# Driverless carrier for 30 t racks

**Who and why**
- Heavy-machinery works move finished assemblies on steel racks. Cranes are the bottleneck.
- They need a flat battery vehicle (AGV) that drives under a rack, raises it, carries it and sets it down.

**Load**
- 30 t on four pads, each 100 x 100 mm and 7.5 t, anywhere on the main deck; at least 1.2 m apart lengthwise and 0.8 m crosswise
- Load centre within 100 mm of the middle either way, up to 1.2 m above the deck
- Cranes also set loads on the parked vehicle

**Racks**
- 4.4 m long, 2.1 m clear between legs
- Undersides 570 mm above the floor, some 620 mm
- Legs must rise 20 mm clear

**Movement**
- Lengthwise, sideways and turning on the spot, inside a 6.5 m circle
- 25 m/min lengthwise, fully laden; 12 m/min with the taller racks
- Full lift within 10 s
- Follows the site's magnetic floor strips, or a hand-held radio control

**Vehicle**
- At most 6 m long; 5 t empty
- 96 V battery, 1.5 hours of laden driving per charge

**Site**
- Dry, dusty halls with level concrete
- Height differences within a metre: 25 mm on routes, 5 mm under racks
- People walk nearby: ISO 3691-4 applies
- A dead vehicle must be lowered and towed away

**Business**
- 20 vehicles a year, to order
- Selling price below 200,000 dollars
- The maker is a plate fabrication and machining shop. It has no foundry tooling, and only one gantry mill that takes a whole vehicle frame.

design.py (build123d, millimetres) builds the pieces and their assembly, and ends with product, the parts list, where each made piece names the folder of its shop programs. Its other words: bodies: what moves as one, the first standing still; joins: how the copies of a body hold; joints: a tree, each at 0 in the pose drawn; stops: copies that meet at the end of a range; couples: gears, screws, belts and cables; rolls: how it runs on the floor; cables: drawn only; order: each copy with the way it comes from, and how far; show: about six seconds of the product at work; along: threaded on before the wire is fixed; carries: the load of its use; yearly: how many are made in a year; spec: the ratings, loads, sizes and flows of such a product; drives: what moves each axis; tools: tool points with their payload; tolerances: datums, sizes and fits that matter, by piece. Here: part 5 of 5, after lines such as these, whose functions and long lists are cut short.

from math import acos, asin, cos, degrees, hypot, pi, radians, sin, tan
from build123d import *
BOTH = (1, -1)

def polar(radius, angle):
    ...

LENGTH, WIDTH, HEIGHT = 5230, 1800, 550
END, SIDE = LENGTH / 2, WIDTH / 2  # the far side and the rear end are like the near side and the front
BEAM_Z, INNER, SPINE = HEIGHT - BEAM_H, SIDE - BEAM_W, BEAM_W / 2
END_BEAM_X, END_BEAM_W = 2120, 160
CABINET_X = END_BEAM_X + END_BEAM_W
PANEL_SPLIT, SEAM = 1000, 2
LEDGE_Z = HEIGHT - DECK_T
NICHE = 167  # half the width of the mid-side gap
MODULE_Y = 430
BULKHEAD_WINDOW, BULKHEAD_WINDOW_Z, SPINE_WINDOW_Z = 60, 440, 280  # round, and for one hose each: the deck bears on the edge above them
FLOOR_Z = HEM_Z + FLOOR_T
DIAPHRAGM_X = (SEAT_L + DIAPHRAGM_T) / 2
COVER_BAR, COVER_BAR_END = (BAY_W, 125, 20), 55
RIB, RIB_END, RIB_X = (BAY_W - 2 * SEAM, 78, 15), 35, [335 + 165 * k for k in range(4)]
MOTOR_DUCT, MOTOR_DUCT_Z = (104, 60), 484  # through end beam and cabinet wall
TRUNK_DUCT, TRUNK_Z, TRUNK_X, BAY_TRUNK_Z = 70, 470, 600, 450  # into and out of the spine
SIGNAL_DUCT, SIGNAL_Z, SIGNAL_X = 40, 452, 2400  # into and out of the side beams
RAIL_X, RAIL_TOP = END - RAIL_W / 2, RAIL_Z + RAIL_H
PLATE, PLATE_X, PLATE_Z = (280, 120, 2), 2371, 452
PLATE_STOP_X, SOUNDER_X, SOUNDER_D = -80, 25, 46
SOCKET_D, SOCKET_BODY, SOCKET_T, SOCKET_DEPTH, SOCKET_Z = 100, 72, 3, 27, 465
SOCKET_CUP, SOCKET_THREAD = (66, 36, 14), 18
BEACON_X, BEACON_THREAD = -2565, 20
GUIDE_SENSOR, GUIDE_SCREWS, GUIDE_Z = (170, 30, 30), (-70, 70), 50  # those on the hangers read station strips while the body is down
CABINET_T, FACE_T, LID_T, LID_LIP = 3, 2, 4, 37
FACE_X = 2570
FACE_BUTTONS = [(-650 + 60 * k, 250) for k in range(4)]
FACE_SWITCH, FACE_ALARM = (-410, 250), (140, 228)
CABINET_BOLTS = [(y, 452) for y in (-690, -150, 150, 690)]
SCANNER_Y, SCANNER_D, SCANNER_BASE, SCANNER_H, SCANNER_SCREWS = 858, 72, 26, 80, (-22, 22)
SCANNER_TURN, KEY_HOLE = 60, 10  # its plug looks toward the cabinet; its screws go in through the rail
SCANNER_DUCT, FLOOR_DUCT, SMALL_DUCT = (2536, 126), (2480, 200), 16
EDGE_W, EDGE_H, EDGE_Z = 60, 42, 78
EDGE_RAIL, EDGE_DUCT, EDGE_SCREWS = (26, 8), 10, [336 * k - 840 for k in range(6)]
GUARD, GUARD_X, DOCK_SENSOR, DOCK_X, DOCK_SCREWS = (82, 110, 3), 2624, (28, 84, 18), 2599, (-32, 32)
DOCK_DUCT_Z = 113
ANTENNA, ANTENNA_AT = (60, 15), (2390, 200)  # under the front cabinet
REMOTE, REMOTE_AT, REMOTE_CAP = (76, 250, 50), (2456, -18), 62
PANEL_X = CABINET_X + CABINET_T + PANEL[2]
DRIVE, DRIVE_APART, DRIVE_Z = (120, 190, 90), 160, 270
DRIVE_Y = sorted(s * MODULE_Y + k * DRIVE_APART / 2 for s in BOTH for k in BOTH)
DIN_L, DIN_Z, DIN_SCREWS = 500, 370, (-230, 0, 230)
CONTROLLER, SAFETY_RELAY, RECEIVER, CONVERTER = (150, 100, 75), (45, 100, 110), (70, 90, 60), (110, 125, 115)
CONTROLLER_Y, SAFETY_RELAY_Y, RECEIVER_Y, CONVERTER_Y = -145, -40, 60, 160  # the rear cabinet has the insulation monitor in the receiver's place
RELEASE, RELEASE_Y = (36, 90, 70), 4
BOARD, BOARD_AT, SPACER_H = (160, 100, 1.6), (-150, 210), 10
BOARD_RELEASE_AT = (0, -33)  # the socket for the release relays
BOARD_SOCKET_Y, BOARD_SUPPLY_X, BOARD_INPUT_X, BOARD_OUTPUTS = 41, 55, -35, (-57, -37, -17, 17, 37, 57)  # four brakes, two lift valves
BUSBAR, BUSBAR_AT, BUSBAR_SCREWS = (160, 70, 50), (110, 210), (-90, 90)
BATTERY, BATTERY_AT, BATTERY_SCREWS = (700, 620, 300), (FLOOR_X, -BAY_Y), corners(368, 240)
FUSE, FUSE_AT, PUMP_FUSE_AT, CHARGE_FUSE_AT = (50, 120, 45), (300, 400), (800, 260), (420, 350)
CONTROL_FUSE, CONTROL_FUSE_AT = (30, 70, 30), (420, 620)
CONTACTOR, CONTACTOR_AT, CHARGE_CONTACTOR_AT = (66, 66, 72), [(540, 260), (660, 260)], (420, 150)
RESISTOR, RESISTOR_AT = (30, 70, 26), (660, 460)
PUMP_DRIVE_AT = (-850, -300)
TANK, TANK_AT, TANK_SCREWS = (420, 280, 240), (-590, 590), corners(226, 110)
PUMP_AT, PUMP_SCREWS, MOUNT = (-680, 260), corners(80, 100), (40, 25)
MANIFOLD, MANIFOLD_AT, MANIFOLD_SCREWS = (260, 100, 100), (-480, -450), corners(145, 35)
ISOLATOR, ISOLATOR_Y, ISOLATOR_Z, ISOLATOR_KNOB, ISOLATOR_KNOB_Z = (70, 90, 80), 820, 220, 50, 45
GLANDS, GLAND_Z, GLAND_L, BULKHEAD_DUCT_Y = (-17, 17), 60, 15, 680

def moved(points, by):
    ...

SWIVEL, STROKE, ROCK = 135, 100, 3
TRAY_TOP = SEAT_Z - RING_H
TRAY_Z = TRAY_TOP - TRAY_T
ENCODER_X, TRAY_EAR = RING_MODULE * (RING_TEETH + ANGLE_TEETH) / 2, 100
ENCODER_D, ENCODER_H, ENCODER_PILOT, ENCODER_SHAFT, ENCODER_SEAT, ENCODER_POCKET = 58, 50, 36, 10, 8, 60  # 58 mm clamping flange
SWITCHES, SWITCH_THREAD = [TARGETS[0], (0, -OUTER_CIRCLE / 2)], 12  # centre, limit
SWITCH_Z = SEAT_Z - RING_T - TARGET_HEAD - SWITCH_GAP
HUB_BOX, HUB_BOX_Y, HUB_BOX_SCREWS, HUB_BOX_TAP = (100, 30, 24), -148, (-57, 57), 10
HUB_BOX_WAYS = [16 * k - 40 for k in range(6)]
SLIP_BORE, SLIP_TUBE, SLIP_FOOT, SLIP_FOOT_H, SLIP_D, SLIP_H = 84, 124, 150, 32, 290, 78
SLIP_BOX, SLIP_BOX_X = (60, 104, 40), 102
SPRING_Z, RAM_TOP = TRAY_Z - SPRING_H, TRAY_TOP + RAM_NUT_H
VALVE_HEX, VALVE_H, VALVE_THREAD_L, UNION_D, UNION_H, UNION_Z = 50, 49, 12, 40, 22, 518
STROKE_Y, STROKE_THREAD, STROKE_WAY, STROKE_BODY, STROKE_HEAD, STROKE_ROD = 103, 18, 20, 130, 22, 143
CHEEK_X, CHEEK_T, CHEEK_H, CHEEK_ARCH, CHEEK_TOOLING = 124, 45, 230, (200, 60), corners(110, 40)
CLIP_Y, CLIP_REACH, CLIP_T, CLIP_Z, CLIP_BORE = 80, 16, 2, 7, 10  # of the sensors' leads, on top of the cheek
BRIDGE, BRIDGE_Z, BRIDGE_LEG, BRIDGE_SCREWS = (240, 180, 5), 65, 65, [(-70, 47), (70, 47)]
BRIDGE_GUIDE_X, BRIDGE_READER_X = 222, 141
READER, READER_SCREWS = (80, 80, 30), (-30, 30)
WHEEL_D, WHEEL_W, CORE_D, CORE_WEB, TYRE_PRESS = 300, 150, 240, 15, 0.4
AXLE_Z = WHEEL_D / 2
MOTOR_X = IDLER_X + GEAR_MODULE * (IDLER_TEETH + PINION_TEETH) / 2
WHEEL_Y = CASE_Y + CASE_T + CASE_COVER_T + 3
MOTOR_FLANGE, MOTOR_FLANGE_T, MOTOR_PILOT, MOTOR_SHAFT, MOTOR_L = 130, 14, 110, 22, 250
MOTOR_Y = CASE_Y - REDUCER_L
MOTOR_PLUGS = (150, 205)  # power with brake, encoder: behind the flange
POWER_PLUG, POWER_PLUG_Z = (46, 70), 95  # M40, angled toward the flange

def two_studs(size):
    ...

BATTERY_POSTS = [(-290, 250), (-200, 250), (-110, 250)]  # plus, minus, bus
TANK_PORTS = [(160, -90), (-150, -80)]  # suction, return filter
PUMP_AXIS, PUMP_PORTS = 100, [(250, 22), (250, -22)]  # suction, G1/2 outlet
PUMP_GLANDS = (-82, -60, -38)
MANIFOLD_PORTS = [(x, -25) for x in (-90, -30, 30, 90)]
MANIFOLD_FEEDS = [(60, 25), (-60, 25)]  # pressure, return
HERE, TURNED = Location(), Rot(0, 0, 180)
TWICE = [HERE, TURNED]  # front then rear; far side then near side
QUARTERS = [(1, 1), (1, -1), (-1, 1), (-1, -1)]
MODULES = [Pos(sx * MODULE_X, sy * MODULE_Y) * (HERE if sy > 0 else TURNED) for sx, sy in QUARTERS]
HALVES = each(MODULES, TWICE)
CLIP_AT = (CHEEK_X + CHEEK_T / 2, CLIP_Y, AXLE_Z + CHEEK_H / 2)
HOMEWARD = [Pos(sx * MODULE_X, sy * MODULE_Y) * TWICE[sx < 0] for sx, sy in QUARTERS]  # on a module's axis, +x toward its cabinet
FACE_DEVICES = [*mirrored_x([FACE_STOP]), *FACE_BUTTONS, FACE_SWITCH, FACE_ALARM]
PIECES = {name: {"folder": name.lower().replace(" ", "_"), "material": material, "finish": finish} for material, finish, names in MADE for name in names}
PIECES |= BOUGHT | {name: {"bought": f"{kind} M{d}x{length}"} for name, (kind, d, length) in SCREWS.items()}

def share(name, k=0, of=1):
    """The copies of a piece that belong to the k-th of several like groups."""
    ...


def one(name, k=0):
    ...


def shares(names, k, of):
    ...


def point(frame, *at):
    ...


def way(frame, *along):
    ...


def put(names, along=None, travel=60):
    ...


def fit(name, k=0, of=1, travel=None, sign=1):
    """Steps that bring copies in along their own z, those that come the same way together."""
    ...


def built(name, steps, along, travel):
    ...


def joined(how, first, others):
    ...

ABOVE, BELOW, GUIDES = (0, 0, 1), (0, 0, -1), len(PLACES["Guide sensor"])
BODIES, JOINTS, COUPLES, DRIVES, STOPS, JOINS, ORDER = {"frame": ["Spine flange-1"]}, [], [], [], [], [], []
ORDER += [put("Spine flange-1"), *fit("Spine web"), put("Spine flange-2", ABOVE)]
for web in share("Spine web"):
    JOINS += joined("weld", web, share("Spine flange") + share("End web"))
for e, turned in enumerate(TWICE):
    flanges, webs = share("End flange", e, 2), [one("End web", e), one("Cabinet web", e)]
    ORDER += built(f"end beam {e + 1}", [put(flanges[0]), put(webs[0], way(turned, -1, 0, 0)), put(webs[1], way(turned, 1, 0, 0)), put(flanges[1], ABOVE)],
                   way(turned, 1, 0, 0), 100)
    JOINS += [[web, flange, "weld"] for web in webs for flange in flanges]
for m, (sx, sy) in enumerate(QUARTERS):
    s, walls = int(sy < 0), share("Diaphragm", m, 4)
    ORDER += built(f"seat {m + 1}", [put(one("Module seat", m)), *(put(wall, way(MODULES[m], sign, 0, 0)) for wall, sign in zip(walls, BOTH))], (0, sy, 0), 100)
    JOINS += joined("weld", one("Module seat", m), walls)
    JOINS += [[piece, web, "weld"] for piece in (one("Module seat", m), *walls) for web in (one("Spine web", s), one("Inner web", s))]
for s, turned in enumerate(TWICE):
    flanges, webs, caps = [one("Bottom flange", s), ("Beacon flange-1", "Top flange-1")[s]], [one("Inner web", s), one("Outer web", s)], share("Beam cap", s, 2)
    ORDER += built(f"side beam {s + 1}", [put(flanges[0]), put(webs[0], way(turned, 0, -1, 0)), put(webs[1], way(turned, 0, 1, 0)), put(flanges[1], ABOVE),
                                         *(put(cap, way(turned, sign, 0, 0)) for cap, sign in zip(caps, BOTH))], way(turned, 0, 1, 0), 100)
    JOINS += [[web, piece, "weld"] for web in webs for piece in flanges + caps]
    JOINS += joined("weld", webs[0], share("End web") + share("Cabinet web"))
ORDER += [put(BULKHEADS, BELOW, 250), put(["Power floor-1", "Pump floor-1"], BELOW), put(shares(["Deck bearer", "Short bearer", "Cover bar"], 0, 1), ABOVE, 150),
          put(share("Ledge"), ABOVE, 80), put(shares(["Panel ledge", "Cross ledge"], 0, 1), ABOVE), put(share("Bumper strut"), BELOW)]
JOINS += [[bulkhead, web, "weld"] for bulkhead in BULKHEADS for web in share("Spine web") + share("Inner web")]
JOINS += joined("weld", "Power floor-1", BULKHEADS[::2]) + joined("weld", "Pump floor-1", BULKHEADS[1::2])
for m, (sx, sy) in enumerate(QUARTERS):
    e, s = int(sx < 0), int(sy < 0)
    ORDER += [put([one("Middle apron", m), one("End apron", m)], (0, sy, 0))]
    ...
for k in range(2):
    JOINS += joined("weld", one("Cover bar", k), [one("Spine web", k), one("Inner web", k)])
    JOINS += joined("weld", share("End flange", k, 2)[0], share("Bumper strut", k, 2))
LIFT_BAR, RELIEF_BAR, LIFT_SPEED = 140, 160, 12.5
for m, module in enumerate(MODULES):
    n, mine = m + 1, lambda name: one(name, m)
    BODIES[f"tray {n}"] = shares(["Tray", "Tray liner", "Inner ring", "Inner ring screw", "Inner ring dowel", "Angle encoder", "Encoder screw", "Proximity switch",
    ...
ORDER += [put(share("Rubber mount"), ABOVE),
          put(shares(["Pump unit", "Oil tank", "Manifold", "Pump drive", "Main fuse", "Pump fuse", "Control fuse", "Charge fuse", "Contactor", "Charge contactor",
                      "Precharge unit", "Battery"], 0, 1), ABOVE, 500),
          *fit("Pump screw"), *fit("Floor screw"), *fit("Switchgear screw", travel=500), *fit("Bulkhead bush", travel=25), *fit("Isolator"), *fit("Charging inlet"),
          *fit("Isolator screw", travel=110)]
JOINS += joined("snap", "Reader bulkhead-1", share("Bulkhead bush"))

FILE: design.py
# Cabinets and bumpers
for e, turned in enumerate(TWICE):
    mine, out, back = lambda name: one(name, e), way(turned, 1, 0, 0), way(turned, -1, 0, 0)
    bars, nuts, pulls = share("Lid bar", e, 2), share("Panel nut", e, 2), share("Flush pull", e, 2)
    rail_units = [mine("Converter"), mine("Safety relay"), mine("Brake release"), *(["Controller-1", "Receiver-1"], ["Remote IO-1", "Insulation monitor-1"])[e]]
    cabinet = [put(mine("Cabinet tub")), *built(f"back {e + 1}", [put(mine("Cabinet back")), *fit("Drive plate nut", e, 2, 20)], back, 60),
               *built(f"front {e + 1}", [put(mine("Cabinet front")), *fit("Face nut", e, 2, 20)], out, 60), put(bars, ABOVE)]
    controls = [put(mine("Drive plate")), put(shares(["Servo drive", "Mounting rail", "Busbar block", "Board spacer"], e, 2), out), *fit("Drive screw", e, 2),
                *fit("Mounting rail screw", e, 2),
                *fit("Busbar screw", e, 2), put(mine("Brake board"), out), *fit("Board screw", e, 2), put(rail_units, out)]
    bumper = [put(mine("Bumper rail")), *fit("Rail cap", e, 2), *fit("Edge bush", e, 2, 90),
              *(put(pair, ABOVE) for pair in zip(share("Scanner", e, 2), share("Scanner hood", e, 2))), *fit("Scanner screw", e, 2, 60)]
    stops = share("Stop button", e, 2)
    button_panel = [put(mine("Button panel")), put([stops[1], *shares(["Start button", "Push button", "Main switch"], e, 2), *pulls[2:]], out),
                    put(nuts[1:-1], back)]
    alarm_panel = [put(mine("Alarm panel")), put([stops[0], *pulls[:2]], out), put([mine("Alarm"), mine("Alarm lens")], out), put([nuts[0], nuts[-1]], back)]
    ORDER += [*built(f"cabinet {e + 1}", cabinet, out, 400), *fit("Cabinet bolt", e, 2), put(share("Cabinet shim", e, 2), ABOVE, 80),
              *fit("Cabinet washer", e, 2, 20), *fit("Cabinet side bolt", e, 2),
              *(step for name in ("Small bush", "Docking bush", "Trunk bush", "Duct liner") for step in fit(name, e, 2, 25)), *fit("Trunk sleeve", e, 2, 180),
              *built(f"bumper {e + 1}", bumper, out, 200), *fit("Rail screw", e, 2, 120), put(mine("Edge rail"), out), *fit("Edge screw", e, 2),
              put(mine("Safety edge"), out),
              {"group": f"controls {e + 1}", "steps": controls}, {"put": [f"@controls {e + 1}"], "path": [way(turned, 50, 0, 0), (0, 0, 480)]},
              *fit("Drive plate screw", e, 2),
              *built(f"button panel {e + 1}", button_panel, out, 120), *built(f"alarm panel {e + 1}", alarm_panel, out, 120), *fit("Face screw", e, 2),
              put(shares(["Edge strap", "Sensor guard"], e, 2), out), put(mine("Docking sensor"), out), *fit("Strap screw", e, 2), *fit("Docking screw", e, 2)]
    JOINS += joined("weld", mine("Cabinet tub"), [mine("Cabinet back"),
                                                  mine("Cabinet front")]) + [[mine("Cabinet back"), bars[0], "weld"], [mine("Cabinet front"), bars[1], "weld"]]
    JOINS += joined("weld", mine("Bumper rail"), share("Rail cap", e, 2)) + joined("snap", mine("Mounting rail"),
                                                                                   rail_units) + [[mine("Edge rail"), mine("Safety edge"), "snap"]]
    liners = share("Duct liner", e, 2)
    grommets = {"Cabinet tub": share("Small bush", e, 2), "Cabinet front": [mine("Docking bush")], "Bumper rail": [mine("Edge bush")],
                "Inner web": share("Signal bush", e, 2),
                "Cabinet web": [mine("Trunk sleeve"), *liners[:2]], "End web": liners[2:], "Spine web": share("Trunk bush", e, 2)}
    JOINS += [join for wall, bushes in grommets.items() for join in joined("snap", mine(wall), bushes)]
    JOINS += joined("press", mine("Cabinet front"), share("Face nut", e, 2)) + joined("press", mine("Cabinet back"), share("Drive plate nut", e, 2))
    JOINS += joined("snap", mine("Alarm panel"), pulls[:2]) + joined("snap", mine("Button panel"), pulls[2:])

# Side fittings, skirts and deck
for s, turned in enumerate(TWICE):
    out = way(turned, 0, 1, 0)
    hanger = [put(one("Hanger", s)), *fit("Guide sensor", 8 + s, GUIDES), *fit("Guide sensor screw", 8 + s, GUIDES), *fit("Guard ear", s, 2),
              *fit("Ear screw", s, 2)]
    ORDER += [*built(f"hanger {s + 1}", hanger, out, 120), *fit("Hanger screw", s, 2),
              *built(f"socket {s + 1}", [put(one("Side socket", s)), *fit("Range sensor", s, 2)], out, 90), *fit("Socket screw", s, 2)]
for m, (sx, sy) in enumerate(QUARTERS):
    mine, out, inward = lambda name: one(name, m), (0, sy, 0), (0, -sy, 0)
    corner, shelves = one("Right corner skirt" if sx == sy else "Left corner skirt", int(sx < 0)), share("Recess shelf", m, 4)
    control_plate = [put(mine("Control plate")), put(mine("Side stop button"), out), put([mine("Side button nut"), mine("Sounder")], inward),
                     *fit("Sounder screw", m, 4),
                     put(mine("Button box"), inward), *fit("Box screw", m, 4)]
    ORDER += [*built(f"control plate {m + 1}", control_plate, out, 90), *fit("Plate screw", m, 4),
              *built(f"corner {m + 1}", [put(corner), put(shelves, inward), put(mine("Recess wall"), inward, 130)], out, 150),
              *built(f"wheel cover {m + 1}", [put(mine("Wheel cover")), put(share("Window pane", m, 4), inward)], out, 60),
              put([mine("Middle skirt"), mine("Narrow skirt")], out), *fit("Skirt screw", m, 4)]
    JOINS += joined("weld", corner, shelves) + joined("weld", mine("Recess wall"), shelves) + joined("glue", mine("Wheel cover"), share("Window pane", m, 4))
ORDER += [*fit("Signal bush", travel=25), *fit("Beacon"), *fit("Tow plug", travel=30), *fit("Antenna", travel=40), put(share("Cabinet lid"), ABOVE), *fit("Lid screw")]
for k, cover in enumerate(share("Bay cover")):
    ORDER += built(f"bay cover {k + 1}", [put(cover), put(share("Cover rib", k, 4), BELOW)], ABOVE, 120)
    JOINS += joined("weld", cover, share("Cover rib", k, 4))
for k, m in enumerate((0, 1, 3, 2)):  # each load panel and its module
    ORDER += built(f"load panel {k + 1}", [put(one("Load panel", k)), put(share("Panel rib", m, 4), BELOW)], ABOVE, 80)
    JOINS += joined("weld", one("Load panel", k), share("Panel rib", m, 4))
ORDER += [*fit("Deck screw"), *fit("Eye plug", travel=30), put(["Remote-1", "Remote guard-1"], ABOVE)]
JOINS += [["Remote guard-1", "Cabinet lid-1", "rests"], ["Cabinet tub-1", "Antenna-1", "glue"]]

# Supply rails
#   96 V: battery (150 Ah, 300 A peak) - fuse 250 A - isolator - two contactors in series, with precharge - 50 mm2 through the spine to the busbar block of each
#         cabinet (4 x 36 A rated), and fuse 125 A - 25 mm2 to the pump drive (90 A). The minus returns beside each plus. The drives share a limit of 300 A.
#         Behind the isolator and ahead of the contactors: fuse 16 A - both converters (5 A each); fuse 125 A - charge contactor - 25 mm2 - charging inlet (75 A).
#         The inlet's pilot closes the charge contactor and keeps the other two open. Neither pole is earthed: the insulation monitor watches both against the frame.
#   24 V: one converter in each cabinet, 20 A; it feeds controller or I/O, safety relay, receiver and sensors (5 A), and the brake board (4.7 A).
# What drives what
#   wheel motor, its brake: its servo drive (40 A rated, 80 A peak), by a 4 x 6 + 2 x 1 mm2 cable (44 A) and the slip ring; the brake pair goes on to the brake board (0.75 A each)
#   motor encoder: its servo drive, by a shielded cable of its own and the slip ring
#   angle encoder, centre and limit switches, guide sensors, tag reader: the tray's two sensor boxes; these, the stroke sensor, the lift valve and its
#   transducer: the slip ring, and one multicore to the controller or I/O; valve coil from the brake board (0.83 A)
#   pump motor: the pump drive; manifold coils: the rear I/O; side guide sensors, tag reader, battery and all drives: CAN
#   stop buttons, safety edges, scanners, stroke sensors, insulation monitor and the remote's stop: the safety relay of their end; the two are linked
#   range sensors, docking sensors, buttons, sounders, alarms and beacon: the controller or I/O of their end
#   release relays, live only with the main switch off: the face's last two push buttons, tow and lower, each work one in both cabinets while they are held. One pole
#   feeds the brake board from the converter or an outside 24 V; the other closes the board's bypass, which leads the brakes' or the lift valves' current past its
#   transistors. So no controller is needed to tow the vehicle, or to lower it by the manifold's override.
# Stops and limits
#   A stop is ramped at 0.8 m/s2 (181 mm from 0.5 m/s, well inside the scanners' fields); 0.8 s later the safety relays drop both contactors, safe torque off and the
#   brake boards' 24 V. A safety edge drops them at once. With a load it runs sideways at 0.1 m/s, and at that speed wherever a scanner's field is muted.
#   The corner scanners watch at every height. It travels 25 to 45 up, where their plane lies under 200; higher, the stroke sensors make the safety relays hold the
#   drives to 0.3 m/s. Body down, it only creeps, empty, under a rack. In travel the equalising valve links the two rams of one side, so that it stands on three points;
#   a ram passes 6 L/min, and if a hose or union fails, the burst valves in the rams shut at 12.
#   It is loaded at rest, body down and modules straight. The transducers weigh the load 3 up, and refuse one whose centre lies more than 140 off the middle.
CABLES = []
RED, BLUE, SERVO_ORANGE, SIGNAL_GREEN, SIGNAL_GREY, HOSE = "red rubber", "blue rubber", "#e8731a rubber", "#2e8b3d rubber", "grey rubber", "black rubber"


def along(body, frame, *corners):
    return [(body, Vector(*point(frame, *corner))) for corner in corners]


def lay(d, finish, *runs):
    """A cable or hose over the corners of its runs, bent to 3.2 or 4.5 diameters where these leave room."""
    stations = [station for run in runs for station in run]
    ways = [(b[1] - a[1]) for a, b in zip(stations, stations[1:])]
    wanted = [0, *(max((4.5 if d > 15 else 3.2) * d * tan(radians(a.get_angle(b)) / 2), d) for a, b in zip(ways, ways[1:])), 0]
    room = [min(1, (step.length - 1) / (a + b or 1)) for step, a, b in zip(ways, wanted, wanted[1:])]
    through = [(*stations[0], ways[0])]
    for k, (body, corner) in enumerate(stations[1:-1]):
        reach = wanted[k + 1] * min(room[k:k + 2])
        through += [(body, corner - ways[k].normalized() * reach, ways[k]), (body, corner + ways[k + 1].normalized() * reach, ways[k + 1])]
    through.append((*stations[-1], ways[-1]))
    CABLES.append({"d": d, "finish": finish, "through": [[body, [round(v, 1) for v in at], [round(v, 3) for v in heading.normalized()]] for body, at,
                                                         heading in through]})


def fixed(frame, *corners):
    return along("frame", frame, *corners)


def jumper(d, finish, frame, a, b, level):
    """Between two terminals of a cabinet, across the plane x = level."""
    lay(d, finish, fixed(frame, a, (level, *a[1:]), (level, *b[1:]), b))


def terminal(size, y, offset, row=1):
    return PANEL_X + size[2] + 10, y + offset, DIN_Z + row * (size[1] / 2 - 12)


def io(k, row=1):
    return terminal(CONTROLLER, CONTROLLER_Y, 9 * k - 63, row)


def stud(k, pole):
    return PANEL_X + BUSBAR[2] + 10, BUSBAR_AT[0] + 30 * k, BUSBAR_AT[1] + 18 * pole


def drive_socket(y, across, up):
    return PANEL_X + DRIVE[2] + 12, y + across, DRIVE_Z + up


def board_socket(x, y):
    return PANEL_X + SPACER_H + BOARD[2] + 10, BOARD_AT[0] + x, BOARD_AT[1] + y


def into(end, level):
    return [(level, *end[1:]), end]


LOOP_Z, OVER_SEAT, PLUG_Z, SOCKET_LOW = 305, 522, AXLE_Z + MOTOR_FLANGE / 2 + 25, TRAY_Z - HUB_BOX[2] - 10
BAR_LOW, RIB_LOW = LEDGE_Z - COVER_BAR[1] - 16, LEDGE_Z - RIB[1] - 18  # hoses and cables pass under the deck's beams
HOSE_TURN_X = PANEL_SPLIT + 80  # between the bulkhead and the wheels' sweep
SLIP_TOP, SLIP_BOX_END = TRAY_TOP + SLIP_H, SLIP_BOX_X + SLIP_BOX[0] / 2

def to_rotor(x, y, z):
    """Up through a cable way of the tray, and into the slip ring's foot."""
    return (x, y, z), ((SLIP_FOOT ** 2 / 4 - y ** 2) ** 0.5, y, z)


def to_box(k, z):
    return (HUB_BOX_WAYS[k], HUB_BOX_Y, z), (HUB_BOX_WAYS[k], HUB_BOX_Y, SOCKET_LOW)


for m, (sx, sy) in enumerate(QUARTERS):
    module, homeward, tray, rocker, turned = MODULES[m], HOMEWARD[m], f"tray {m + 1}", f"rocker {m + 1}", TWICE[sx < 0]
    y0, plug_x, drive_top = sx * sy * MODULE_Y, PANEL_X + 65, DRIVE_Z + DRIVE[1] / 2 + 14

    def to_cabinet(lane):
        """From the slip ring's terminal box, between the two middle bearers, and through the end beam."""
        return (fixed(homeward, (SLIP_BOX_END, lane, OVER_SEAT), (DIAPHRAGM_X + 30, lane, OVER_SEAT))
                + fixed(turned, (END_BEAM_X - 50, y0 + lane, MOTOR_DUCT_Z), (CABINET_X - 25, y0 + lane, MOTOR_DUCT_Z)))

    # The fixed leads, side by side
    for side, power_lane, encoder_lane in ((1, 16, 38), (-1, -38, -20)):
        drive_y = y0 + side * DRIVE_APART / 2
        lay(16, SERVO_ORANGE, to_cabinet(power_lane), fixed(turned, (plug_x, y0 + power_lane + 6 * side, MOTOR_DUCT_Z), (plug_x, drive_y - 20, drive_top)))
        lay(8, SIGNAL_GREEN, to_cabinet(encoder_lane), fixed(turned, (plug_x, y0 + encoder_lane + 6 * side, MOTOR_DUCT_Z), (plug_x, drive_y + 20, drive_top)))
    lay(12, SIGNAL_GREY, to_cabinet(-4),
        fixed(turned, (2450, y0 - 4, MOTOR_DUCT_Z), (2450, io(7 + sx * sy)[1], MOTOR_DUCT_Z + 7 + 7 * sx * sy), *into(io(7 + sx * sy), 2450)))

    # The leads that turn with the tray; those from the rocker hang in a loop for the lift
    clip_x, clip_z, leg_x = CLIP_AT[0] + CLIP_REACH, CLIP_AT[2] + CLIP_Z, CHEEK_X + CHEEK_T
    for d in (2 * m, 2 * m + 1):
        half, (power, encoder), power_z = HALVES[d], (MOTOR_Y - behind for behind in MOTOR_PLUGS), AXLE_Z + POWER_PLUG_Z
        lay(16, SERVO_ORANGE, along(rocker, half, (MOTOR_X, power + POWER_PLUG[1], power_z), (MOTOR_X, -20, power_z)),
            along(tray, half, (300, 200, LOOP_Z), (154, 200, LOOP_Z), (154, 12, LOOP_Z), *to_rotor(154, 12, 437)))
        lay(8, SIGNAL_GREEN, along(rocker, half, (MOTOR_X, encoder, PLUG_Z), (MOTOR_X, encoder, LOOP_Z)),
            along(tray, half, (165, encoder - 20, LOOP_Z), (160, -12, LOOP_Z), *to_rotor(150, -12, 437)))
        lay(9, SIGNAL_GREY, along(tray, half, *to_box(5, 320)[::-1], (143, HUB_BOX_Y, 320), (143, -29, 320), *to_rotor(143, -29, 430)))

        def from_bridge(k, *start):
            """Along the sensor bridge, up the cheek and through its clip."""
            off = 5 * k - 2.5
            lay(5, SIGNAL_GREY, along(rocker, half, *start, (leg_x + 9, 122 + 2 * off, 78), (leg_x + 9, 122 + 2 * off, clip_z), (clip_x + off, CLIP_Y + 16, clip_z),
                                      (clip_x + off, 30, clip_z), (215 + off, -90, 284)),
                along(tray, half, (110, -184 - 6 * k, 290), (HUB_BOX_WAYS[3 - k], -184 - 6 * k, 330), *to_box(3 - k, 330)))

        guide_x, guide_y, guide_z = leg_x + BRIDGE_GUIDE_X, GUIDE_SENSOR[0] / 2, BRIDGE_Z - GUIDE_SENSOR[2] / 2
        from_bridge(0, (guide_x, guide_y, guide_z), (guide_x, guide_y + 24, guide_z), (guide_x - 50, guide_y + 8, 78), (230, guide_y + 8, 78))
        if d == 1:
            from_bridge(1, (leg_x + BRIDGE_READER_X, READER[1] / 2, guide_z), (leg_x + BRIDGE_READER_X, 105, guide_z), (250, 112, 70))

    # Angle encoder, limit switch and centre switch to the sensor boxes; stroke sensor, valve and transducer to the slip ring
    plug_z, switch_z = TRAY_TOP - ENCODER_SEAT - ENCODER_H + 10, SWITCH_Z - 52
    lay(5, SIGNAL_GREY, along(tray, module, (ENCODER_X - 43, 0, plug_z), (205, 0, plug_z), (150, -200, 345), (HUB_BOX_WAYS[1], -200, 345), (HUB_BOX_WAYS[1], -180, 330),
                              *to_box(1, 330)))
    lay(5, SIGNAL_GREY, along(tray, module, (*SWITCHES[1], switch_z), (*SWITCHES[1], 330), (HUB_BOX_WAYS[0], -200, 330), *to_box(0, 330)))
    lay(5, SIGNAL_GREY, along(tray, module, (*SWITCHES[0], switch_z), (*SWITCHES[0], 340)), along(tray, module * TURNED, *to_box(0, 330)))
    lay(4, SIGNAL_GREY, along(tray, module, (10, STROKE_Y, TRAY_TOP + 15), (40, STROKE_Y, TRAY_TOP + 15), (40, 63.5, TRAY_TOP + 15)))
    for s in BOTH:
        lay(4, SIGNAL_GREY, along(tray, module, (s * 22, 0, RAM_TOP + VALVE_H), (s * 22, 0, SLIP_TOP + 14), (s * 52, 0, SLIP_TOP + 14), (s * 52, 0, SLIP_TOP)))

    # One hose from the manifold to each rotary union; it comes from the side that the leads leave free
    port, lane_z = moved(MANIFOLD_PORTS, MANIFOLD_AT)[(2, 3, 1, 0)[m]], BULKHEAD_WINDOW_Z + 4
    lane = sy * MODULE_Y - 75 * (sx < 0)
    rise = [(*port, 290), (port[0] + sx * 30, lane - 90, 290), (port[0] + sx * 150, lane, lane_z)] if sy > 0 else [(*port, lane_z), (port[0] + sx * 200, lane, lane_z)]
    under_bar = [(x, lane, z) for x, z in ((-130, lane_z), (-40, BAR_LOW), (40, BAR_LOW), (130, lane_z)) if sx > 0]
    if sx > 0 > sy:  # past the battery it runs under the spine, so that the battery lifts out
        run = fixed(HERE, (*port, SPINE_WINDOW_Z), (-NICHE - 130, 0, SPINE_WINDOW_Z), (HOSE_TURN_X, 0, SPINE_WINDOW_Z), (HOSE_TURN_X, lane, UNION_Z))
    else:
        run = (fixed(HERE, *rise, *under_bar, (sx * (PANEL_SPLIT - 200), lane, lane_z), (sx * (PANEL_SPLIT + 30), sy * MODULE_Y, lane_z))
               + fixed(homeward, (-DIAPHRAGM_X - 50, 0, UNION_Z)))
    lay(17, HOSE, fixed(HERE, (*port, FLOOR_Z + MANIFOLD[2] + 20)), run, fixed(homeward, (-UNION_D / 2, 0, UNION_Z)))

# In the cabinets
for e, turned in enumerate(TWICE):
    supply, stops = terminal(CONVERTER, CONVERTER_Y, 0, -1), terminal(SAFETY_RELAY, SAFETY_RELAY_Y, 0)
    for k, y in zip((-2, -1, 1, 2), DRIVE_Y):
        for pole, colour in ((1, RED), (-1, BLUE)):
            jumper(8, colour, turned, stud(k, pole), drive_socket(y, 0, -60 + 6 * pole), 2440 + 12 * abs(k))
        jumper(5, SIGNAL_GREY, turned, drive_socket(y, 0, -10), board_socket(BOARD_OUTPUTS[DRIVE_Y.index(y)], -BOARD_SOCKET_Y), 2414 + 5 * abs(k))
    for a, b in zip(DRIVE_Y, DRIVE_Y[1:]):  # CAN and safe torque off, from drive to drive
        jumper(6, SIGNAL_GREEN, turned, drive_socket(a, 30, 50), drive_socket(b, -30, 50), 2432)
    jumper(6, SIGNAL_GREEN, turned, io(0, -1), drive_socket(DRIVE_Y[0], -30, 50), 2442)
    jumper(5, SIGNAL_GREY, turned, terminal(SAFETY_RELAY, SAFETY_RELAY_Y, -12, -1), drive_socket(DRIVE_Y[0], -30, 50), 2450)
    jumper(4, BLUE, turned, stud(0, -1), terminal(CONVERTER, CONVERTER_Y, 27, -1), 2436)
    jumper(6, SIGNAL_GREY, turned, terminal(CONVERTER, CONVERTER_Y, -30), terminal(SAFETY_RELAY, SAFETY_RELAY_Y, 14), 2440)
    jumper(6, SIGNAL_GREY, turned, io(13), terminal(SAFETY_RELAY, SAFETY_RELAY_Y, -14), 2432)
    jumper(6, SIGNAL_GREY, turned, supply, io(14, -1), 2446)
    jumper(6, SIGNAL_GREY, turned, terminal(SAFETY_RELAY, SAFETY_RELAY_Y, 0, -1), board_socket(BOARD_SUPPLY_X, BOARD_SOCKET_Y), 2436)
    jumper(6, SIGNAL_GREY, turned, io(3, -1), board_socket(BOARD_INPUT_X, BOARD_SOCKET_Y), 2402)
    jumper(5, SIGNAL_GREY, turned, terminal(CONVERTER, CONVERTER_Y, -42), terminal(RELEASE, RELEASE_Y, 0), 2452)
    jumper(5, SIGNAL_GREY, turned, terminal(RELEASE, RELEASE_Y, 0, -1), board_socket(BOARD_SUPPLY_X, BOARD_SOCKET_Y), 2424)
    jumper(6, SIGNAL_GREY, turned, terminal(RELEASE, RELEASE_Y, -5, -1), board_socket(*BOARD_RELEASE_AT), 2460)
    jumper(6, SIGNAL_GREY, turned, io(10), terminal(SAFETY_RELAY, SAFETY_RELAY_Y, -10), 2444)  # the stroke sensors' pairs, from the trays' multicores
    for k in range(2):  # the lift valves' pairs join the trays' multicores at the terminals
        jumper(5, SIGNAL_GREY, turned, io(9 + k, -1), board_socket(BOARD_OUTPUTS[4 + k], -BOARD_SOCKET_Y), 2400)
    for k, (y, z) in enumerate(FACE_DEVICES):
        end = stops if k < 2 else terminal(RELEASE, RELEASE_Y, 10, -1) if (y, z) in FACE_BUTTONS[-2:] else io(2 + k, -1)
        jumper(5, SIGNAL_GREY, turned, (FACE_X + FACE_T - 36, y, z), end, 2500 + 2 * k)
    jumper(5, SIGNAL_GREY, turned, (FACE_X + FACE_T - 36, FACE_SWITCH[0], FACE_SWITCH[1] - 6), terminal(RELEASE, RELEASE_Y, -10, -1), 2492)
    for s in BOTH:
        out = polar(1, 180 + s * SCANNER_TURN)
        plug = (RAIL_X + 50 * out[0], s * SCANNER_Y + 50 * out[1], RAIL_TOP + 13)
        lay(5, SIGNAL_GREY, fixed(turned, plug, (SCANNER_DUCT[0], s * (INNER + 10), SCANNER_DUCT[1] - 4), (SCANNER_DUCT[0], s * 745, SCANNER_DUCT[1] + 6),
                                  (2490, s * 700, 200), (2490, s * 690, stops[2] + 22), *into(stops, 2490)))  # scanner
        lay(6, SIGNAL_GREY, fixed(turned, (SIGNAL_X, s * (SIDE - 36), SIGNAL_Z), (SIGNAL_X, s * 740, SIGNAL_Z), (2470, s * 680, SIGNAL_Z),
                                  *into(io(11), 2470)))  # side sounder
        x, y = SIGNAL_X - 6, SIDE - 45
        lay(4, SIGNAL_GREY, fixed(turned, (PLATE_X + PLATE_STOP_X + 9, s * (y + 14), SIGNAL_Z), (x - 60, s * y, SIGNAL_Z + 4), (x, s * y, SIGNAL_Z + 4),
                                  (x, s * 740, SIGNAL_Z + 4), (2478, s * 670, SIGNAL_Z + 12), *into(stops, 2478)))  # side stop button
    x, y = FLOOR_DUCT
    lay(4, SIGNAL_GREY, fixed(turned, (END + EDGE_RAIL[1], y, EDGE_Z), (x, y, EDGE_Z), (x, y, 150), *into(stops, x)))  # safety edge
    lay(4, SIGNAL_GREY, fixed(turned, (DOCK_X - DOCK_SENSOR[0] / 2, 0, DOCK_DUCT_Z), (2520, 0, DOCK_DUCT_Z), *into(io(2, -1), 2520)))  # docking sensor
    # 96 V through the spine
    for pole, colour in ((1, RED), (-1, BLUE)):
        z, bay_z, x = TRUNK_Z - 18 * e, BAY_TRUNK_Z + 10 - 18 * e, TRUNK_X + 12 - 24 * e
        source = [(*moved(two_studs(CONTACTOR), CONTACTOR_AT[1])[0], FLOOR_Z + CONTACTOR[2] + 14)] if pole > 0 else [(*moved(BATTERY_POSTS, BATTERY_AT)[1], FLOOR_Z + BATTERY[2] + 20)]
        lay(14, colour, fixed(HERE, *source, (*source[0][:2], bay_z - 12 * (pole > 0)), (x, pole * 130, bay_z), (x, pole * 14, bay_z)),
            fixed(turned, (END_BEAM_X - 100, pole * (14 - 28 * e), z), (2470 + 20 * pole, pole * (14 - 28 * e), z), *into(stud(0, pole), 2470 + 20 * pole)))
    source, x, z = (*moved(two_studs(CONTROL_FUSE), CONTROL_FUSE_AT)[1], FLOOR_Z + CONTROL_FUSE[2] + 14), TRUNK_X + 14 - 28 * e, 26 * e - 14
    lay(4, RED, fixed(HERE, source, (*source[:2], RIB_LOW + z / 2), (x, 260, RIB_LOW + z / 2), (x, 130, BAY_TRUNK_Z + z), (x, 0, BAY_TRUNK_Z + z)),
        fixed(turned, (END_BEAM_X - 100, 0, TRUNK_Z + z - 6), (2430, 0, TRUNK_Z + z - 6), (2460, 60, TRUNK_Z + z - 6),
              *into(terminal(CONVERTER, CONVERTER_Y, 43, -1), 2460)))
# The insulation monitor: both poles, the bond to the frame, and its contact
for pole, colour in ((1, RED), (-1, BLUE)):
    jumper(4, colour, TURNED, stud(-1, pole), terminal(RECEIVER, RECEIVER_Y, 14 * pole, -1), 2424 + 4 * pole)
jumper(4, "#7fae2a rubber", TURNED, terminal(RECEIVER, RECEIVER_Y, 20), (CABINET_X + CABINET_T + 8, *CABINET_BOLTS[2]), 2420)
jumper(6, SIGNAL_GREY, TURNED, terminal(RECEIVER, RECEIVER_Y, 0), terminal(SAFETY_RELAY, SAFETY_RELAY_Y, 7), 2434)
jumper(6, SIGNAL_GREY, HERE, terminal(RECEIVER, RECEIVER_Y, 0), terminal(SAFETY_RELAY, SAFETY_RELAY_Y, 7), 2434)
jumper(6, SIGNAL_GREY, HERE, terminal(RECEIVER, RECEIVER_Y, -14, -1), io(1, -1), 2424)
x, y = FLOOR_DUCT[0] - 4, FLOOR_DUCT[1]
lay(3, HOSE, fixed(HERE, (ANTENNA_AT[0] + ANTENNA[0] / 2, y, RAIL_TOP - 8), (2440, y, RAIL_TOP - 16), (x, y, RAIL_TOP - 16), (x, y, 150),
                   *into(terminal(RECEIVER, RECEIVER_Y, 14, -1), x)))


def post(at, size, k):
    return *moved(two_studs(size), at)[k], FLOOR_Z + size[2] + 14


def bridge(d, finish, a, b, z):
    lay(d, finish, fixed(HERE, a, (*a[:2], z), (*b[:2], z), b))


def gland(side, k):
    """From the isolator or the charging inlet through the bulkhead's bush into the bay."""
    x, z = NICHE - GLAND_Z, ISOLATOR_Z + GLANDS[k]
    return (x, side * (ISOLATOR_Y - ISOLATOR[0] / 2 - GLAND_L), z), (x, side * BULKHEAD_DUCT_Y, z)


def signal(frame, start, side, lane, x, *rest):
    """From a cabinet's terminal along a side beam, at lane = (y, z) off its first hole, and out again at x."""
    y, z = side * (INNER + 32 + lane[0]), SIGNAL_Z + lane[1]
    lay(6, SIGNAL_GREY, fixed(frame, start, (2455, *start[1:]), (2455, side * 690, z), (SIGNAL_X - 8, side * 740, z), (SIGNAL_X - 8, y, z), (x, y, z), *rest))


# Battery, switchgear and pump
plus, minus, bus = ((*at, FLOOR_Z + BATTERY[2] + 20) for at in moved(BATTERY_POSTS, BATTERY_AT))
lay(14, RED, fixed(HERE, plus, (*plus[:2], 445), (plus[0], -76, 445), (plus[0], -76, 250), (*post(FUSE_AT, FUSE, 1)[:2], 250), post(FUSE_AT, FUSE, 1)))
isolated = post(CONTACTOR_AT[0], CONTACTOR, 0)
for k, end in enumerate((post(FUSE_AT, FUSE, 0), isolated)):
    z = ISOLATOR_Z + GLANDS[k]
    lay(14, RED, fixed(HERE, *gland(1, k), (end[0], BULKHEAD_DUCT_Y, z), (*end[:2], z), end))
bridge(14, RED, post(CONTACTOR_AT[0], CONTACTOR, 1), post(CONTACTOR_AT[1], CONTACTOR, 1), 215)
bridge(4, RED, isolated, post(CONTROL_FUSE_AT, CONTROL_FUSE, 0), 185)
bridge(10, RED, post(CONTACTOR_AT[1], CONTACTOR, 0), post(PUMP_FUSE_AT, FUSE, 0), 205)
bridge(10, RED, isolated, post(CHARGE_FUSE_AT, FUSE, 0), 200)
bridge(10, RED, post(CHARGE_FUSE_AT, FUSE, 1), post(CHARGE_CONTACTOR_AT, CONTACTOR, 0), 200)
charged, (low, high) = post(CHARGE_CONTACTOR_AT, CONTACTOR, 1), (ISOLATOR_Z + z for z in GLANDS)
lay(10, RED, fixed(HERE, *gland(-1, 0), (214, -BULKHEAD_DUCT_Y, low), (214, charged[1], low), (*charged[:2], low), charged))
lay(10, BLUE, fixed(HERE, *gland(-1, 1), (214, -BULKHEAD_DUCT_Y, high), (214, -82, high), (minus[0], -82, high), (minus[0], -82, 428), (*minus[:2], 428), minus))
for k in range(2):
    bridge(4, RED, post(RESISTOR_AT, RESISTOR, k), post(CONTACTOR_AT[1], CONTACTOR, k), 250 - 12 * k)
drive_top, drive_end = FLOOR_Z + DRIVE[2] + 12, PUMP_DRIVE_AT[1] + DRIVE[1] / 2 + 14
for pole, colour, source in ((1, RED, post(PUMP_FUSE_AT, FUSE, 1)), (-1, BLUE, minus)):
    z, end = BAY_TRUNK_Z - 22, (PUMP_DRIVE_AT[0] - 10 * pole, PUMP_DRIVE_AT[1] - 60)
    lay(10, colour, fixed(HERE, source, (*source[:2], z), (TRUNK_X, pole * 130, z), (TRUNK_X, pole * 14, z), (-TRUNK_X + 6 * pole, pole * 14, z),
                          (-TRUNK_X + 6 * pole, -160 - 20 * pole, z), (*end, 330), (*end, drive_top)))
pump_z = FLOOR_Z + MOUNT[1] + PUMP_AXIS
for phase, entry in zip((-12, 0, 12), PUMP_GLANDS):
    x0, x1 = PUMP_DRIVE_AT[0] - 20 + phase, PUMP_AT[0] + entry
    lay(9, SERVO_ORANGE, fixed(HERE, (x0, drive_end, FLOOR_Z + 65), (x0, -40, FLOOR_Z + 65), (x1, 40, pump_z + 95), (x1, PUMP_AT[1] - 50, pump_z + 95)))

# Suction, pressure and return hoses
suction, back_to_tank = ((*at, FLOOR_Z + TANK[2] + high) for at, high in zip(moved(TANK_PORTS, TANK_AT), (20, 40)))
inlet, outlet = ((*at, pump_z + 65) for at in moved(PUMP_PORTS, PUMP_AT))
pressure, drain = ((*at, FLOOR_Z + MANIFOLD[2] + 20) for at in moved(MANIFOLD_FEEDS, MANIFOLD_AT))
bridge(26, HOSE, suction, inlet, 425)
bridge(20, HOSE, outlet, pressure, 332)
lay(20, HOSE, fixed(HERE, drain, (*drain[:2], 265), (-560, 90, 265), (-600, 150, 430), (*back_to_tank[:2], 430), back_to_tank))

# Through the side beams: contactor coils, CAN, safety link and release link from end to end, battery, charging pilot, pump drive, manifold, range and guide sensors, beacon
for k, at in enumerate((CHARGE_CONTACTOR_AT, *CONTACTOR_AT, RESISTOR_AT)):
    size = RESISTOR if at == RESISTOR_AT else CONTACTOR
    x, z = TRUNK_X + 6 * k - 9, SIGNAL_Z + 8
    signal(HERE, terminal(SAFETY_RELAY, SAFETY_RELAY_Y, -7), 1, (7 * k - 7, 8), x, (x, 700, z), (at[0] + 70, at[1] + 150, 200),
           (at[0] + 60, at[1], FLOOR_Z + 18), (at[0] + size[0] / 2, at[1], FLOOR_Z + 18))
signal(HERE, io(12), 1, (12, -10), 8 - SIGNAL_X, (8 - SIGNAL_X, 740, SIGNAL_Z - 10),
       *((-x, -y, z) for x, y, z in ((2455, -690, SIGNAL_Z - 10), *into(io(12), 2455))))
for link, lane in ((terminal(SAFETY_RELAY, SAFETY_RELAY_Y, -7), (20, -4)), (terminal(RELEASE, RELEASE_Y, 10), (28, 3))):
    z = SIGNAL_Z + lane[1]
    signal(HERE, link, -1, lane, 8 - SIGNAL_X, (8 - SIGNAL_X, -740, z), *((-x, -y, z) for x, y, z in ((2455, 690, z), *into(link, 2455))))
signal(HERE, io(0), -1, (0, 10), TRUNK_X, (TRUNK_X, -700, SIGNAL_Z + 10), (*bus[:2], 430), bus)
signal(HERE, terminal(SAFETY_RELAY, SAFETY_RELAY_Y, 14, -1), -1, (12, -10), 8, (8, -720, SIGNAL_Z - 10), (NICHE - 25, -730, 330), (NICHE - 25, -730, ISOLATOR_Z),
       (NICHE - 25, ISOLATOR[0] / 2 - ISOLATOR_Y, ISOLATOR_Z))
signal(TURNED, io(0), 1, (0, 10), TRUNK_X, (TRUNK_X, 700, SIGNAL_Z + 10), (-PUMP_DRIVE_AT[0] + 30, -PUMP_DRIVE_AT[1] - 50, 300),
       (-PUMP_DRIVE_AT[0] + 30, -PUMP_DRIVE_AT[1] - 50, drive_top))
signal(TURNED, io(1), 1, (12, -10), TRUNK_X, (TRUNK_X, 700, SIGNAL_Z - 10), (-MANIFOLD_AT[0] + 90, 640, FLOOR_Z + 55),
       (-MANIFOLD_AT[0] + 90, -MANIFOLD_AT[1] + MANIFOLD[1] / 2 + 60, FLOOR_Z + 55))
for turned in TWICE:
    signal(turned, io(2), -1, (-7, 0), 0, (0, -SIDE + SOCKET_CUP[2] - SOCKET_T + 50, SOCKET_Z))
    signal(turned, io(3), -1, (0, -8), -8, (-8, -740, SIGNAL_Z - 8), (0, -740, 300), (0, -860, 140), (0, -860, GUIDE_Z + GUIDE_SENSOR[1] / 2))
lay(5, SIGNAL_GREY, fixed(TURNED, (-BEACON_X, SPINE - SIDE, HEIGHT - 18), (-BEACON_X, SPINE - SIDE, SIGNAL_Z), (SIGNAL_X + 10, -INNER - 30, SIGNAL_Z),
                          (SIGNAL_X + 10, -740, SIGNAL_Z), (2462, -690, SIGNAL_Z), *into(io(4), 2462)))

lay(7, HOSE, fixed(HERE, (REMOTE_AT[0] + REMOTE[0] / 2, -95, HEIGHT + 18), (2540, -70, HEIGHT + 4), (2628, -30, HEIGHT + 6), (2628, 25, 490), (2628, 48, 445),
                   (2628, -5, 405), (2628, 60, 345), (2628, 150, 340), (2628, 150, 385), (2628, 50, 450)))

PAYLOAD_KG, OWN_KG = 30000, 5000
FOOT_LOAD = round(PAYLOAD_KG * 9.81 / 4)  # one of a rack's four feet


def lifts(height):
    return {f"lift {m + 1}": height for m in range(4)}


def swivels(angle):
    """Each module turns as its two wheels run against each other."""
    run = round(angle * (WHEEL_Y + WHEEL_W / 2) / AXLE_Z)
    return {f"swivel {m + 1}": angle for m in range(4)} | {f"wheel {d + 1}": (-run, run)[d % 2] * QUARTERS[d // 2][1] for d in range(8)}


product = {
    "name": "Heavy-load lifting AGV, 30 t",
    "yearly": 20,
    "pieces": PIECES,
    "bodies": BODIES,
    "joins": JOINS,
    "joints": JOINTS,
    "stops": STOPS,
    "couples": COUPLES,
    "drives": DRIVES,
    "tools": [{"on": "Spine flange-2", "at": [0, 0, HEIGHT], "payload_kg": PAYLOAD_KG}],
    "rolls": {"along": [1, 0, 0], "wheels": [[f"wheel {d + 1}", one("Tyre", d)] for d in range(8)]},
    "cables": CABLES,
    "order": ORDER,
    # Their dowel holes are reamed with the two screwed together; from then on they stay a pair
    "tolerances": {"together": [["Gear case", "Case cover"]]},
    "carries": [{"on": ["Spine flange-2", "Top flange-1", "Beacon flange-1"], "newtons": round(PAYLOAD_KG * 9.81)}],
    "spec": {"grams": OWN_KG * 1000, "size": [LENGTH + 2 * EDGE_W, None, None], "volts": 96,
             "loads": [{"in": "Barrel-1", "bar": RELIEF_BAR}, *({"on": plate, "newtons": FOOT_LOAD, "way": BELOW} for plate in ("Load panel-1", "Bay cover-1"))],
             "work": [{"drive": "lift 1", "by": "fluid", "out": "lift 1", "travel": STROKE, "newtons": round((PAYLOAD_KG + OWN_KG) * 9.81 / 4, -3),
                       "rated": DRIVES[0]["rated"]}]},
    "show": [{"move": {"roll": 900}, "seconds": 1.5}, {"move": lifts(STROKE), "seconds": 1.2}, {"move": swivels(90), "seconds": 1.2},
             {"move": swivels(0), "seconds": 1},
             {"move": {"roll": 0}, "seconds": 1.2}, {"move": lifts(0), "seconds": 1}],
}
